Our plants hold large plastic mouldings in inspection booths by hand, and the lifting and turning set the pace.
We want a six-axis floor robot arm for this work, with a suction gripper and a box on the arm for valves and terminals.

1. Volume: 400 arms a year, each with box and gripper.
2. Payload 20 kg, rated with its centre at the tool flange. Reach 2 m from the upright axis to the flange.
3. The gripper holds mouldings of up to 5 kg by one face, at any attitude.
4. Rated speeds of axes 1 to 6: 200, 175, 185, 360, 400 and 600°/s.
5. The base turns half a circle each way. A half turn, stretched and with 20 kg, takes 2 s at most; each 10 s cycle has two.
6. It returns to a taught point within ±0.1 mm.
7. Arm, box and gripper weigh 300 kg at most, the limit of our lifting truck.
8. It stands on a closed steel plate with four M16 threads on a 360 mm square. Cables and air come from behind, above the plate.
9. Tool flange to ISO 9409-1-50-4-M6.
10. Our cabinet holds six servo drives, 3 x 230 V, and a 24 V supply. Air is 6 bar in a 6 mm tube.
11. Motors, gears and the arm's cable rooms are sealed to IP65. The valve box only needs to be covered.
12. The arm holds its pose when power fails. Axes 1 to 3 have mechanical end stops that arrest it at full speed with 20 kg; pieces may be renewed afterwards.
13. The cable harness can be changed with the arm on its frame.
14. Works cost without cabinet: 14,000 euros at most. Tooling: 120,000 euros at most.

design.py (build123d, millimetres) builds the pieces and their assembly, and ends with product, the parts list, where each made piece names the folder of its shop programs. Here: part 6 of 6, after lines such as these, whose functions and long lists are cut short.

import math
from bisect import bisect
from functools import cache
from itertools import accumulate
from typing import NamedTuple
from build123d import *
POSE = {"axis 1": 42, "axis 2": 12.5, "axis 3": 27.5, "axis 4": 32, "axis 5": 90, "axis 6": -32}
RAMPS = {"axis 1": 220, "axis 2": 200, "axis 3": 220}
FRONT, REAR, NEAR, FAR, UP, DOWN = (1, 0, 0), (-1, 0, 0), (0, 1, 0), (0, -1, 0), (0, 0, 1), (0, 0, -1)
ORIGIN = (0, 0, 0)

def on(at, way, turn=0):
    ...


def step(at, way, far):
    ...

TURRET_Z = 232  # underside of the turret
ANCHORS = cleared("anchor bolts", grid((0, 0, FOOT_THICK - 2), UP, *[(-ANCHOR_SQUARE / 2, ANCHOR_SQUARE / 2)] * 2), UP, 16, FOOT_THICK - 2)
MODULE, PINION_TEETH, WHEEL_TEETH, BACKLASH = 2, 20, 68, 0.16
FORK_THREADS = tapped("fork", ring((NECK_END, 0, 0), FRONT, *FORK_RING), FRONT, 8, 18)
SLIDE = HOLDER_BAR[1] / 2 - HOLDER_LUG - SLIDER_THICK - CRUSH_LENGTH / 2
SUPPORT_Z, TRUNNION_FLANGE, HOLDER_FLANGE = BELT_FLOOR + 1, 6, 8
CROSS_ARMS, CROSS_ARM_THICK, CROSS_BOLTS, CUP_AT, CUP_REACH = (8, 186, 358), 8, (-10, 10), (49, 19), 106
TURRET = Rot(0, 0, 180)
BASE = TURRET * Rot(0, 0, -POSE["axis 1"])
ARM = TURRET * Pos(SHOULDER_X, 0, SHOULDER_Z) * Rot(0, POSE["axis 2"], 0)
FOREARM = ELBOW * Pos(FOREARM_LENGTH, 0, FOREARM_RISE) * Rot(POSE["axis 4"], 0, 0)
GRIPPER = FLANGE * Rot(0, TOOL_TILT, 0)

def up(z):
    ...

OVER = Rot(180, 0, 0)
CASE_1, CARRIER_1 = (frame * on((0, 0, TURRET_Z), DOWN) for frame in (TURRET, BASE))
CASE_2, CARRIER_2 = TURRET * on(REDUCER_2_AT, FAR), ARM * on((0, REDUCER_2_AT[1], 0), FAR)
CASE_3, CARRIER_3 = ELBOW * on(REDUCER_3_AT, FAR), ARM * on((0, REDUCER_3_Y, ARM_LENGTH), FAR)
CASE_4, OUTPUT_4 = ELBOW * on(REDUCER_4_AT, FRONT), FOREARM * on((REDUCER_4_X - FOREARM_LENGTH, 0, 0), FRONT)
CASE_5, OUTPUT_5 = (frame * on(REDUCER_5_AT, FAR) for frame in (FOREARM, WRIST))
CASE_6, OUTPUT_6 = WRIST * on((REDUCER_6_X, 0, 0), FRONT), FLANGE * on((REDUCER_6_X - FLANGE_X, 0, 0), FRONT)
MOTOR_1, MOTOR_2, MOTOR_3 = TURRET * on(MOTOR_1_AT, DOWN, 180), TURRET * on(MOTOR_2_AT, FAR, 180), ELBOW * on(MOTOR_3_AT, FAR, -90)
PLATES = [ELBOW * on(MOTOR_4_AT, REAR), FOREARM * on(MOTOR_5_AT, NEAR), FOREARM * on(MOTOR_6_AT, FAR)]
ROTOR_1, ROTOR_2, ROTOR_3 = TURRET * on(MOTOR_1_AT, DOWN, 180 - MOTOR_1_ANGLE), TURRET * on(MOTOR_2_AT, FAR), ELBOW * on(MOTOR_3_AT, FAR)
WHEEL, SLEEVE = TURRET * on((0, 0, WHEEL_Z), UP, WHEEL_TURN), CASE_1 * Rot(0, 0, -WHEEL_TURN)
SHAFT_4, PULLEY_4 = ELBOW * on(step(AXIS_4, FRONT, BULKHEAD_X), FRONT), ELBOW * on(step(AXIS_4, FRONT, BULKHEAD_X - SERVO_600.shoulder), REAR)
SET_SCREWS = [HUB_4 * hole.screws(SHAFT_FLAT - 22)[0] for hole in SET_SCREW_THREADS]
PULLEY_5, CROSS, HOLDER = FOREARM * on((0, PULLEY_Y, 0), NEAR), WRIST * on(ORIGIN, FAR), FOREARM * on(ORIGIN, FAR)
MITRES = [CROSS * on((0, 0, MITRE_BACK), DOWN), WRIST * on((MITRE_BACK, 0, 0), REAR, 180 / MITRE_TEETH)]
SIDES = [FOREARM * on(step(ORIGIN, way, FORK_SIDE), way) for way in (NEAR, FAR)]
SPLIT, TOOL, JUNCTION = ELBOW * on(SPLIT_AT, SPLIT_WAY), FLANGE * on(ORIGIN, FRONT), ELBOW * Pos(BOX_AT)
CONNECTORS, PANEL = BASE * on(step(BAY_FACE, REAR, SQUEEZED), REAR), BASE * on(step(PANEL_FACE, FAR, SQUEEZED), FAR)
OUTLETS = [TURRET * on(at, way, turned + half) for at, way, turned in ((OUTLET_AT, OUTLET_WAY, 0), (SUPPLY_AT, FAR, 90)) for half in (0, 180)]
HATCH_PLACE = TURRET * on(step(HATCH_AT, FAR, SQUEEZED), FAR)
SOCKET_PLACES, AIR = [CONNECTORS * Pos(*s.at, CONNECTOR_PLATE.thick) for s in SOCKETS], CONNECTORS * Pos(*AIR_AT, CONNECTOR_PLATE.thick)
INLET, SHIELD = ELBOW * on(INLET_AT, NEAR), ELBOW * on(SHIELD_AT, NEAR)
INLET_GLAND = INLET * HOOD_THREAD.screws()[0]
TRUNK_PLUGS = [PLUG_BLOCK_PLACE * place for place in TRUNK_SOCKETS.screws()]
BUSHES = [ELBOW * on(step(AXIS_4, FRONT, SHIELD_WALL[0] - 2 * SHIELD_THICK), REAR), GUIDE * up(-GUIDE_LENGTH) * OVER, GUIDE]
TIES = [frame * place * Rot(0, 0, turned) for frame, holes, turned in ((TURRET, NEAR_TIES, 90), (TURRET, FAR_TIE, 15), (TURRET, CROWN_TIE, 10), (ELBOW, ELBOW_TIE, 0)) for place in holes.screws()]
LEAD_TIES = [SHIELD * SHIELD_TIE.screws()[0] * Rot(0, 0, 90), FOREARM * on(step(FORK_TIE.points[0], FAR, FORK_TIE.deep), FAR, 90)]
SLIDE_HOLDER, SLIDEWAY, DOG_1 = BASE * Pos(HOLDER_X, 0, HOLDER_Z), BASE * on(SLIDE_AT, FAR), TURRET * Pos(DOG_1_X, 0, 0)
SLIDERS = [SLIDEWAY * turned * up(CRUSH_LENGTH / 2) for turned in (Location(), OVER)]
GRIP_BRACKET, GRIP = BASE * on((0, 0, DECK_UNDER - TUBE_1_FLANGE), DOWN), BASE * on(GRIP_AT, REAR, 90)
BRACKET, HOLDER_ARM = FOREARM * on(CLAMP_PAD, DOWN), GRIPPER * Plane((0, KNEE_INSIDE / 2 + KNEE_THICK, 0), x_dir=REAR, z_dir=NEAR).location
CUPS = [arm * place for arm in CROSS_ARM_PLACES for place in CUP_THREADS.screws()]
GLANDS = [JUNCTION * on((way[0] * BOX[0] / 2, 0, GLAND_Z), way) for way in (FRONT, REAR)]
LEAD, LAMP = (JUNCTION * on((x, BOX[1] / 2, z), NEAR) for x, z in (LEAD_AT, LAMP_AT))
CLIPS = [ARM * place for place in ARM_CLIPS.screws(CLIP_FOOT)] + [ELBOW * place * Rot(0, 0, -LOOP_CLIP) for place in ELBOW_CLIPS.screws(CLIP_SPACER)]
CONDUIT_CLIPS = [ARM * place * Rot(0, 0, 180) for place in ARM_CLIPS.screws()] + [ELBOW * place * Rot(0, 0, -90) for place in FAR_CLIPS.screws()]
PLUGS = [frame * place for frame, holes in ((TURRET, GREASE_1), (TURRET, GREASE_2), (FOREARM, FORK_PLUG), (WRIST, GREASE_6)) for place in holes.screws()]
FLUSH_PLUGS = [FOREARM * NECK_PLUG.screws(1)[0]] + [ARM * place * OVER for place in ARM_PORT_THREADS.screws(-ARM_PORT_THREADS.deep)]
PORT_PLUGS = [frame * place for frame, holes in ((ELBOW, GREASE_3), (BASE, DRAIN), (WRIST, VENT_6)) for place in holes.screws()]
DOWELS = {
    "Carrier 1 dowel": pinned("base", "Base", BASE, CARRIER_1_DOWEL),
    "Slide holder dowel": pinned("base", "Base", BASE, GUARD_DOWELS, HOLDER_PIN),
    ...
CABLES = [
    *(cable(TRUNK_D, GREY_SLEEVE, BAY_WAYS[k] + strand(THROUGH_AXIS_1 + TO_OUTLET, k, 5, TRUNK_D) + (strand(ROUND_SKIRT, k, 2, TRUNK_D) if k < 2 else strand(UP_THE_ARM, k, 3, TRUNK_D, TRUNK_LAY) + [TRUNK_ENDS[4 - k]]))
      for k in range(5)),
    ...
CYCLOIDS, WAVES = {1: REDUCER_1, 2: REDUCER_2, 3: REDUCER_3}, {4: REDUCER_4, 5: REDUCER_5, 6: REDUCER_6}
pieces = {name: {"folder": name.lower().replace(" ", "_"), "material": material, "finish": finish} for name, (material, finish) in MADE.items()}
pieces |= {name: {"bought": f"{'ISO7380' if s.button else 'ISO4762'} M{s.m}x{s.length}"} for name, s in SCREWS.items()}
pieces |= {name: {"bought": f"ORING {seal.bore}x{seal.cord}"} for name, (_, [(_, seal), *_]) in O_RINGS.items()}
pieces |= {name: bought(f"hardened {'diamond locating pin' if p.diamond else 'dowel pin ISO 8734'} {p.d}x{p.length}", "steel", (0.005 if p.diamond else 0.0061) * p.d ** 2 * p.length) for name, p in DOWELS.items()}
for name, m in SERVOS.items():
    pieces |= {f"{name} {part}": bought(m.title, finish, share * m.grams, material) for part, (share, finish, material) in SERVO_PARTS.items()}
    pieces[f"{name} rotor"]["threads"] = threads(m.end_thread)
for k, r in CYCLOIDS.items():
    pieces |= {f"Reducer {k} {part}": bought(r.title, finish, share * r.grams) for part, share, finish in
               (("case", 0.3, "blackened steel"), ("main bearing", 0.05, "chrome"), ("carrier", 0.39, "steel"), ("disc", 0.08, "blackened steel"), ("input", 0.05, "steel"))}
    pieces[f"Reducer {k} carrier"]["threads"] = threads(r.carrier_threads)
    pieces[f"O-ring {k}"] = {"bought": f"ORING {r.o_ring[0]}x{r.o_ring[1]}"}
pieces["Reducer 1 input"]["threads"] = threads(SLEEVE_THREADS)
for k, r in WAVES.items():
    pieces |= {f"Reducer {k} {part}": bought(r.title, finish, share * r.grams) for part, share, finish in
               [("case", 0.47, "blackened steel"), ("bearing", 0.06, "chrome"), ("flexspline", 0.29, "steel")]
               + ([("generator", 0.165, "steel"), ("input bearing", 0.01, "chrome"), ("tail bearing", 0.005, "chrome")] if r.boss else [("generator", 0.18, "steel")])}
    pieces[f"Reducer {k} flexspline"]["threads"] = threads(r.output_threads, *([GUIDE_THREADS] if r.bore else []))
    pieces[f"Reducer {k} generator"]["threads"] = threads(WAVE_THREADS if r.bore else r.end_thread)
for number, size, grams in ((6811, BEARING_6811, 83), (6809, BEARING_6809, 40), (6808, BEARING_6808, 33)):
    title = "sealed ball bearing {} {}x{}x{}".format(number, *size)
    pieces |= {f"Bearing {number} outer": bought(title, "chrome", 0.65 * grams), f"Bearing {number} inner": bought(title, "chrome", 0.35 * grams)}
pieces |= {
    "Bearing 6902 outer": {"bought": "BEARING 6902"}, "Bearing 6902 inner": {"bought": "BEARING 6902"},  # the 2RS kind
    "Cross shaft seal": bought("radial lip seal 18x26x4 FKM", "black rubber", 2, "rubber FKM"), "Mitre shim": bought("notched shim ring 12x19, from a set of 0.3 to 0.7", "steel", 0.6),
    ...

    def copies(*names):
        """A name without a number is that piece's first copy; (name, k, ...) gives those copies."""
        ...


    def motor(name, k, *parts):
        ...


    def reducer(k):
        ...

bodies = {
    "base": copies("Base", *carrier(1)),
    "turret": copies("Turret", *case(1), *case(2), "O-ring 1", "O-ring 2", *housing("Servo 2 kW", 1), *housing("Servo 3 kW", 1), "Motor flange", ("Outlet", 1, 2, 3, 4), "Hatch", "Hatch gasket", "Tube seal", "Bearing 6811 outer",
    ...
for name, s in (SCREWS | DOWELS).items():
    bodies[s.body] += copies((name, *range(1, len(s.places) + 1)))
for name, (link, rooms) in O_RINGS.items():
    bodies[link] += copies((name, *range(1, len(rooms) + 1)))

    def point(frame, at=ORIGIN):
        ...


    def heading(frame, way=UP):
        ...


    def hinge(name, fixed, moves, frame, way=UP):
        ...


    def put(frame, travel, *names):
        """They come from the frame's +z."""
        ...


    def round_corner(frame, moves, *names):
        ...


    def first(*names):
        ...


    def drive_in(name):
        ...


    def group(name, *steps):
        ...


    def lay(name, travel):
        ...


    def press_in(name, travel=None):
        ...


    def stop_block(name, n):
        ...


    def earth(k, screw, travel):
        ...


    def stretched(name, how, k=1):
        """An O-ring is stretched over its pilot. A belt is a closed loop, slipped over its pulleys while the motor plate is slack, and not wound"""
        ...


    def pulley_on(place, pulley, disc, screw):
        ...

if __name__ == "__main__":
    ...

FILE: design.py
    def belt_motor(axis, name, k):
        """A motor with its plate and pulley, built aside."""
        n = axis - 3
        return group(f"motor {axis}", first(*motor(name, k)), put(PLATES[n - 1], 30, ("Motor plate", n)), drive_in(f"Motor {axis} screw"), *pulley_on(PLATES[n - 1], ("Motor pulley", n), n, axis))

    order = [
        first("Base"), press_in("Slide holder dowel", 90), put(BASE, 80, "Guard"), put(BASE, 240, ("Eye bolt", 1, 2, 3, 4)), press_in("Carrier 1 dowel", 90),
        put(BASE, 80, "Slide holder"), put(BASE, 90, ("Guard screw", 1, 2)), group("slider", first("Crush tube"), put(SLIDERS[0], 5, "Slider"), put(SLIDERS[1], 5, ("Slider", 2))),
        put(BASE, 60, "@slider"), put(BASE, 60, "Slide keeper"), put(BASE, 60, ("Keeper screw", 1, 2)),
        group("reducer 1", first(*reducer(1)), stretched("O-ring 1", "opened"), put(WHEEL, 10, "Centre gear"), drive_in("Centre gear screw"), put(WHEEL, 12, "Bearing 6811 inner", "Bearing 6811 outer")),
        group("turret", first("Turret"), put(CASE_1, 70, "Tube seal"), press_in("Case 1 dowel"), put(CASE_1, 60, "@reducer 1"), drive_in("Case 1 screw"),
              put(DOG_1 * on(ORIGIN, FRONT), 20, "Turret dog"), drive_in("Turret dog screw")),
        group("cable tube", first("Cable tube"), stretched("Tube O-ring", "opened")),
        lay("Deck O-ring", 80), put(BASE, 80, "@turret"), drive_in("Carrier 1 screw"), put(CARRIER_1, 310, "@cable tube"), drive_in("Cable tube screw"),
        *earth(2, "Base earth screw", 145), put(GRIP_BRACKET, 140, "Clamp bracket"), put(GRIP_BRACKET, 150, ("Clamp bracket screw", 1, 2)), put(PORT_PLUGS[2], 70, ("Port plug", 3)),
        group("motor 1", first(*motor("Servo 2 kW", 1)), put(MOTOR_1, 60, "Motor 1 O-ring"), put(MOTOR_1, 60, "Motor flange"), lay("Motor flange O-ring", 50),
              put(MOTOR_1, 50, "Pinion"), put(MOTOR_1, 5, "Pinion washer"), drive_in("Pinion screw")),
        put(TURRET, 340, "@motor 1"), drive_in("Motor 1 screw"),
        group("reducer 2", first(*reducer(2)), stretched("O-ring 2", "opened")), press_in("Shoulder stop dowel"), put(CASE_2, 110, "@reducer 2"), drive_in("Case 2 screw"),
        stop_block("Shoulder", 0), put(CASE_2, 45, "@shoulder stop"), drive_in("Shoulder stop screw"),
        lay("Motor 2 O-ring", 140), put(MOTOR_2 * OVER, 60, *motor("Servo 3 kW", 1)), drive_in("Motor 2 screw"), drive_in("Input gear 2 screw"),
        put(PLUGS[0], 12, ("Grease plug", 1, 2)), put(PLUGS[2], 12, ("Grease plug", 3, 4)),

        group("upper arm", first("Upper arm"), *(press_in(f"{name} dowel") for name in ("Carrier 2", "Carrier 3", "Shoulder dog", "Elbow dog")),
              put(CASE_2 * OVER, 22, "Shoulder dog", "Elbow dog"), drive_in("Shoulder dog screw"), drive_in("Elbow dog screw"), put(CASE_2, 110, ("Flush plug", 2, 3, 4, 5)),
              put(CASE_2 * OVER, 12, ("Core plug", 1, 2)),
              lay("Carrier 2 O-ring", 40), lay("Carrier 3 O-ring", 40)),
        put(CASE_2, 40, "@upper arm"), drive_in("Carrier 2 screw"), *earth(3, "Arm earth screw", 100),
        group("reducer 3", first(*reducer(3)), stretched("O-ring 3", "opened")),
        group("reducer 4", first(*reducer(4)), stretched("Case 4 O-ring", "opened"), put(CASE_4 * OVER, 5, "Hollow shaft"), drive_in("Hollow shaft screw")),
        belt_motor(4, "Servo 600 W", 1),
        stop_block("Elbow", 1),
        group("shield", first("Pulley shield"), put(BUSHES[0], 10, "Bush"), put(LEAD_TIES[0], 10, "Lead tie")),
        group("elbow", first("Elbow housing"), press_in("Elbow stop dowel"), put(CASE_3, 145, "@reducer 3"), drive_in("Case 3 screw"), put(CASE_3, 35, "@elbow stop"), drive_in("Elbow stop screw"),
              put(PORT_PLUGS[0], 70, ("Port plug", 1, 2)), lay("Motor 3 O-ring", 70), put(MOTOR_3 * OVER, 115, *motor("Servo 2 kW", 2)), drive_in("Motor 3 screw"), drive_in("Input gear 3 screw"),
              press_in("Case 4 dowel", 40), put(CASE_4, 250, "@reducer 4"), drive_in("Case 4 screw"), put(PULLEY_4, 130, "Bearing 6809 inner", "Bearing 6809 outer"), put(PLATES[0], 270, "@motor 4"),
              put(PULLEY_4, 130, "Hollow pulley"), put(SET_SCREWS[0], 120, "Set screw"), put(SET_SCREWS[1], 120, ("Set screw", 2)), stretched("Belt 4", "wound"), drive_in("Plate 4 screw")),
        put(CASE_3 * OVER, 40, "@elbow"), drive_in("Carrier 3 screw"),
        group("guide", first("Guide flange"), put(OUTPUT_4 * OVER, 20, "Guide tube"), put(BUSHES[1], 10, ("Bush", 2)), put(BUSHES[2], 10, ("Bush", 3))),
        put(OUTPUT_4, 265, "@guide"), drive_in("Guide flange screw"), put(PULLEY_4, 130, "@shield"), drive_in("Shield screw"),
        group("neck", first("Forearm neck"), press_in("Output 4 dowel"), press_in("Fork dowel"), lay("Neck O-ring", 10)), put(OUTPUT_4, 15, "@neck"), drive_in("Output 4 screw"), put(FLUSH_PLUGS[0], 12, "Flush plug"),
        group("trunnion", first("Trunnion"), put(CROSS * OVER, 14, "Cross shaft seal"), put(CROSS * OVER, 10, "Bearing 6902 inner", "Bearing 6902 outer"), put(CROSS, 65, "Cross shaft"),
              put(CROSS, 26, ("Bearing 6902 inner", 2), ("Bearing 6902 outer", 2)), put(CROSS * on(ORIGIN, FRONT), 6, "Mitre key", "Pulley key"),
              put(MITRES[0], 20, "Mitre shim"), put(MITRES[0], 20, "Mitre gear"), put(MITRES[0], 5, "Mitre washer"), drive_in("Cross mitre screw"), stretched("Trunnion O-ring", "opened")),
        group("holder", first("Bearing holder"), put(HOLDER * OVER, 24, "Bearing 6808 inner", "Bearing 6808 outer"), put(HOLDER * OVER, 10, "Wrist seal"), stretched("Cheek O-ring", "opened", 2)),
        group("reducer 5", first(*reducer(5)), stretched("Cheek O-ring", "opened")),
        group("reducer 6", first(*reducer(6)), stretched("Case 6 O-ring", "opened"),
              put(MITRES[1], 20, ("Mitre shim", 2)), put(MITRES[1], 20, ("Mitre gear", 2)), put(MITRES[1], 5, ("Mitre washer", 2)), drive_in("Input mitre screw")),
        group("tilting housing", first("Tilting housing"), press_in("Output 5 dowel", 30), press_in("Case 6 dowel"), lay("Output 5 O-ring", 25), put(PORT_PLUGS[3], 12, ("Port plug", 4))),
        group("tool flange", first("Tool flange"), press_in("Output 6 dowel")),
        belt_motor(5, "Servo 400 W", 1), belt_motor(6, "Servo 400 W", 2),
        group("wrist", first("Wrist fork"), round_corner(FOREARM, [(0, -22, 0), (-175, 0, 0)], ("Lead tie", 2)), *earth(6, "Fork earth screw", 20), press_in("Case 5 dowel", 30),
              put(OUTPUT_4, 120, "@tilting housing"), put(SIDES[0], 55, "@reducer 5"), drive_in("Case 5 screw"), drive_in("Output 5 screw"),
              put(CROSS, 75, "@trunnion"), drive_in("Trunnion screw"), put(HOLDER, 45, "@holder"), drive_in("Holder screw"),
              put(CASE_6, 70, "@reducer 6"), drive_in("Case 6 screw"), put(TOOL, 8, "@tool flange"), drive_in("Tool flange screw"), put(PLUGS[5], 25, ("Grease plug", 6)),
              *pulley_on(PULLEY_5, "Wrist pulley", 5, "wrist"), put(CROSS, 20, ("Motor pulley", 4)),
              put(PLATES[1], 140, "@motor 5"), put(PLATES[2], 140, "@motor 6"), stretched("Belt 5", "wound"), stretched("Belt 6", "wound"),
              put(CROSS, 5, ("Pulley disc", 4)), drive_in("Pulley cross screw"), drive_in("Plate 5 screw"), drive_in("Plate 6 screw"), lay("Fork O-ring", 10)),
        put(OUTPUT_4, 12, "@wrist"),
        *(round_corner(FOREARM, [(32, 0, 0), step(ORIGIN, way, 110)], ("Fork screw", *(k for k, p in enumerate(FORK_THREADS.points, 1) if p[1] * way[1] > 0))) for way in (NEAR, FAR)), put(PLUGS[4], 12, ("Grease plug", 5)),
        put(INLET, 10, "Plug block"), drive_in("Plug block screw"),
        # Motor 4 went in with its leads on, which end at the plug block; motors 5 and 6 are plugged through the fork's windows.
        # The harness comes as a tested loom with all its plugs, and is laid in now: in at the connector window, and one plug after the other up the cable tube, past the hand hole,
        # out of the turret and through the upper arm. Only then are clamp, outlet, ties, clips and grommets closed round it. It is changed the same way, with the robot left on its frame.
        put(GRIP, 320, "Harness clamp"), put(GRIP, 320, ("Harness clamp", 2)), put(GRIP, 330, ("Harness clamp screw", 1, 2)), *earth(4, "Turret earth screw", 10),
        put(HATCH_PLACE, 110, "Hatch gasket"), put(HATCH_PLACE, 110, "Hatch"), drive_in("Hatch screw"), put(OUTLETS[0], 10, "Harness grommet"), put(OUTLETS[2], 10, "Conduit grommet"),
        *(round_corner(place, [(0, 0, 4), (0, -20, 0), (0, 0, 30)], ("Outlet", k)) for k, place in enumerate(OUTLETS, 1)), drive_in("Outlet screw"), drive_in("Supply screw"),
        *(put(place, 12, ("Harness tie", k)) for k, place in enumerate(TIES, 1)),
        round_corner(ARM, [(24, -4, 0), (0, -110, 0)], ("Conduit clip", 1, 2)), put(CLIPS[0], 110, ("Harness clip", 1, 2)), put(CLIPS[0], 110, ("Arm clip screw", 1, 2)),
        put(CONDUIT_CLIPS[2], 10, ("Conduit clip", 3, 4)), drive_in("Conduit clip screw"), put(INLET, 10, "Clip spacer"), put(INLET, 10, ("Harness clip", 3)), drive_in("Elbow clip screw"), *earth(5, "Elbow earth screw", 10),
        put(INLET, 50, "Inlet gasket"), put(TRUNK_PLUGS[0], 10, ("Trunk plug", 1, 2, 3)), put(INLET, 10, "Inlet grommet"),
        put(INLET, 50, "Inlet"), put(INLET, 60, ("Inlet screw", 1, 2, 3, 4)), put(INLET_GLAND, 12, "Inlet gland"), {"put": copies(("Sleeve tie", 1, 2)), "in_place": "tied"},
        *(s for k, side in ((1, "Near"), (2, "Far")) for s in (put(SIDES[k - 1], 25, ("Side gasket", k)), put(SIDES[k - 1], 25, ("Side cover", k)), drive_in(f"{side} cover screw"))),
        put(SPLIT, 40, "Elbow gasket"), put(SPLIT, 40, "Elbow cover"), drive_in("Elbow cover screw"), drive_in("Elbow cover front screw"),
        group("connectors", first("Connector plate"), put(CONNECTORS, 25, ("Standoff", 1, 2)), put(CONNECTORS, 22, "Power socket", "Signal socket", "Air union"), drive_in("Socket screw"), put(CONNECTORS * OVER, 20, "Battery board"), drive_in("Board screw"),
              put(AIR * OVER, 22, "Air union nut"), *earth(1, "Earth screw", 20)),
        put(CONNECTORS, 5, "Plate gasket"), put(CONNECTORS, 32, "@connectors"), drive_in("Connector plate screw"),
        group("batteries", first("Battery panel"), put(PANEL * OVER, 5, "Foam pad"), put(PANEL * OVER, 24, "Cell"), put(PANEL * OVER, 24, ("Cell", 2)), put(PANEL * OVER, 24, "Battery strap"), drive_in("Strap screw")),
        put(PANEL, 10, "Panel gasket"), put(PANEL, 25, "@batteries"), drive_in("Battery panel screw"),
        lay("Foot O-ring", 10), *(round_corner(BASE, [(0, 0, 45), (2 * x, 2 * y, 0)], ("Anchor bolt", k)) for k, (x, y, _) in enumerate(ANCHORS.points, 1)),
        group("box", first("Junction box"), *(round_corner(JUNCTION, [(0, 0, -4), (-k * 25, 0, 0), (0, 0, 15)], ("Lid nut", *nuts)) for k, nuts in ((1, (1, 2)), (-1, (3, 4)))), put(JUNCTION * OVER, 5, "Box plate"), put(JUNCTION, 125, "Ejector", "Terminals"), drive_in("Fitting screw"),
              *(s for place, name, k in ((GLANDS[0], "Conduit gland", 1), (GLANDS[1], "Conduit gland", 2), (LEAD, "Lead gland", 1), (LAMP, "Lamp", 1))
                for s in (put(place, 24, (name, k)), put(place * OVER, 22, (name + " nut", k))))),
        put(JUNCTION, 10, ("Spacer", 1, 2, 3, 4)), put(JUNCTION, 10, "@box"), drive_in("Box screw"), put(JUNCTION, 20, "Box lid"), drive_in("Lid screw"), put(JUNCTION, 10, "Lid pull"),
        put(BRACKET, 5, "Forearm bracket"), drive_in("Bracket screw"), put(BRACKET, 5, "Conduit guide"), drive_in("Forearm clamp screw"),
        put(TOOL, 5, "Near knee", "Far knee"), drive_in("Knee screw"),
        group("suction frame", first("Spine"), put(CUPS[0], 5, ("Cross arm", 1, 2, 3)), put(CUPS[0] * OVER, 5, "Finger"), drive_in("Cross arm bolt"), drive_in("Finger bolt"),
              *(put(CUPS[0], 18, ("Cup stem", k), ("Cup", k)) for k in range(1, 7))),
        put(CUPS[0], 50, "@suction frame"), put(GRIPPER, 70, ("Spacer", 5, 6, 7, 8)), put(HOLDER_ARM, 5, "Conduit arm"), drive_in("Knee bolt"), drive_in("Conduit arm bolt"),
        put(HOLDER_ARM, 5, "Conduit clamp"), drive_in("Gripper clamp screw"),
    ]

    product = {
        "name": "Six-axis industrial robot arm, 20 kg, with suction gripper",
        "yearly": 400,
        "pieces": pieces,
        "bodies": bodies,
        # Of each bearing one ring is pressed; the other slides in, and where it is listed as glued it is set with retaining compound.
        "joins": [["Bearing 6811 inner-1", "Centre gear-1", "press"], ["Tube seal-1", "Turret-1", "press"], ["Bearing 6809 inner-1", "Hollow shaft-1", "press"], ["Bearing 6808 inner-1", "Trunnion-1", "glue"],
                  ["Bearing 6811 outer-1", "Turret-1", "glue"], ["Bearing 6808 outer-1", "Bearing holder-1", "press"], ["Wrist seal-1", "Bearing holder-1", "press"], ["Guide tube-1", "Guide flange-1", "glue"],
                  ["Bearing 6902 outer-1", "Trunnion-1", "glue"], ["Cross shaft seal-1", "Trunnion-1", "press"], ["Shoulder buffer-1", "Shoulder stop-1", "glue"], ["Elbow buffer-1", "Elbow stop-1", "glue"],
                  ["Slider-1", "Crush tube-1", "glue"], ["Slider-2", "Crush tube-1", "glue"], ["Bush-1", "Pulley shield-1", "press"], ["Bush-2", "Guide tube-1", "press"], ["Bush-3", "Guide tube-1", "press"],
                  *([f"{name}-{k}", f"{pins.host}-1", "press"] for name, pins in DOWELS.items() for k in range(1, len(pins.places) + 1)),
                  ["Core plug-1", "Upper arm-1", "press"], ["Core plug-2", "Upper arm-1", "press"], ["Foot O-ring-1", "Base-1", "glue"],
                  ["Foam pad-1", "Battery panel-1", "glue"], ["Lid pull-1", "Box lid-1", "press"], ["Harness grommet-1", "Turret-1", "press"], ["Conduit grommet-1", "Hatch-1", "press"],
                  *([f"{name}-{k}", host, "press"] for name, count, host in (("Bearing 6902 inner", 2, "Cross shaft-1"), ("Standoff", 2, "Connector plate-1"), ("Lid nut", 4, "Junction box-1")) for k in range(1, count + 1))],
        # The ranges are the bare arm's. With the gripper on, the controller holds axis 5 to 85 each way, where the finger clears the forearm by 11 or more however axis 6 stands;
        # it allows up to 120 only while the finger is turned 60 or more away from the forearm. These limits are left out
        "joints": [
            hinge("axis 1", "base", "turret", TURRET * up(TURRET_Z - 30)), hinge("axis 2", "turret", "upper arm", CASE_2, DOWN), hinge("axis 3", "upper arm", "elbow", CASE_3, DOWN),
            hinge("axis 4", "elbow", "forearm", CASE_4), hinge("axis 5", "forearm", "wrist", CROSS), hinge("axis 6", "wrist", "flange", CASE_6),
            hinge("centre gear", "turret", "centre gear", WHEEL), hinge("rotor 1", "turret", "rotor 1", ROTOR_1, DOWN), hinge("rotor 2", "turret", "rotor 2", ROTOR_2, DOWN), hinge("rotor 3", "elbow", "rotor 3", ROTOR_3, DOWN),
            hinge("hollow shaft", "elbow", "hollow shaft", SHAFT_4), hinge("rotor 4", "elbow", "rotor 4", PLATES[0], DOWN),
            hinge("input 5", "forearm", "input 5", CASE_5), hinge("rotor 5", "forearm", "rotor 5", PLATES[1], DOWN),
            hinge("input 6", "wrist", "input 6", CASE_6), hinge("cross shaft", "wrist", "cross shaft", CROSS * up(SUPPORT_Z)), hinge("rotor 6", "forearm", "rotor 6", PLATES[2]),
            {"name": "slider", "type": "slide", "on": "base", "moves": "slider", "at": point(SLIDEWAY), "axis": heading(SLIDEWAY), "range": [-SLIDE, SLIDE]},
        ],
        "stops": [{"joint": "slider", "at": k * SLIDE, "between": [f"Slider-{n}", "Slide holder-1"]} for n, k in ((1, 1), (2, -1))],
        "followers": [{"joint": "slider", "between": ["Slider-1", "Turret dog-1"], "pushed": True}],
        "couples": [
            *({"follows": follower, "drive": f"axis {k}", "ratio": sign * CYCLOIDS[k].ratio, "between": [f"Reducer {k} input-1", f"Reducer {k} carrier-1"], "unit": True}
              for k, follower, sign in ((1, "centre gear", -1), (2, "rotor 2", 1), (3, "rotor 3", -1))),
            *({"follows": follower, "drive": f"axis {k}", "ratio": -WAVES[k].ratio, "between": [f"Reducer {k} generator-1", f"Reducer {k} flexspline-1"], "unit": True}
              for k, follower in ((4, "hollow shaft"), (5, "input 5"), (6, "input 6"))),
            {"follows": "rotor 1", "drive": "centre gear", "ratio": -WHEEL_TEETH / PINION_TEETH, "between": ["Pinion-1", "Centre gear-1"]},
            {"follows": "rotor 4", "drive": "hollow shaft", "between": ["Motor pulley-1", "Hollow pulley-1"], "belt": "Belt 4-1"},
            {"follows": "rotor 5", "drive": "input 5", "between": ["Motor pulley-2", "Wrist pulley-1"], "belt": "Belt 5-1"},
            {"follows": "cross shaft", "drive": "input 6", "ratio": -1, "between": ["Mitre gear-1", "Mitre gear-2"]},
            {"follows": "rotor 6", "drive": "cross shaft", "between": ["Motor pulley-3", "Motor pulley-4"], "belt": "Belt 6-1"},  # it also turns with axis 5, which carries that pulley
        ],
        # Each rating is the lesser of motor x ratio x 0.8 and the reducer's own.
        "drives": [{"joint": f"axis {k}", "by": copies(*motor(name, copy, "stator", "rotor")), "rated": rated, "peak": peak, "speed": speed, "brake": True,
                    **({"acceleration": RAMPS[f"axis {k}"]} if k in CYCLOIDS else {"with": "axis 5"} if k == 6 else {})}
                   for k, name, copy, rated, peak, speed in ((1, "Servo 2 kW", 1, 640, 1900, 200), (2, "Servo 3 kW", 1, 1600, 4000, 175), (3, "Servo 2 kW", 2, 600, 1500, 185),
                                                             (4, "Servo 600 W", 1, 76, 216, 360), (5, "Servo 400 W", 1, 51, 127, 400), (6, "Servo 400 W", 2, 33, 73, 600))],
        "tools": [{"on": "Tool flange-1", "at": point(TOOL), "payload_kg": 20}],
        "carries": [{"on": ["Tool flange-1"], "newtons": 200}],
        "cables": CABLES,
        "order": order,
        "show": [
            {"move": {"axis 2": -22, "axis 3": 12, "axis 5": -20}, "seconds": 1},
            {"move": {"axis 1": -95, "axis 2": 12, "axis 3": -32, "axis 4": -32, "axis 5": -150, "axis 6": 32}, "seconds": 1.6},
            {"move": {"axis 1": -95, "axis 2": 34, "axis 3": -30, "axis 4": -32, "axis 5": -175, "axis 6": 122}, "seconds": 1},
            {"move": {"axis 1": -45, "axis 2": -15, "axis 3": -15, "axis 4": 30, "axis 5": -60, "axis 6": 40}, "seconds": 1.3},
            {"move": dict.fromkeys(POSE, 0), "seconds": 1.1},
        ],
        "stands": False,
        "mounted": copies("Base", ("Anchor bolt", 1, 2, 3, 4)),
        "spec": {"grams": 271000,
                 "mates": [["Tool flange-1", "PCD 50"]],
                 "flows": [{"of": "air", "bar": 0.6, "in": point(CUPS[0] * up(CUP_REACH - 20)), "out": point(CUPS[0] * up(-6)), "open": {}, "bore": 2.5}]},  # one of six cups, 0.6 bar below the room
    }
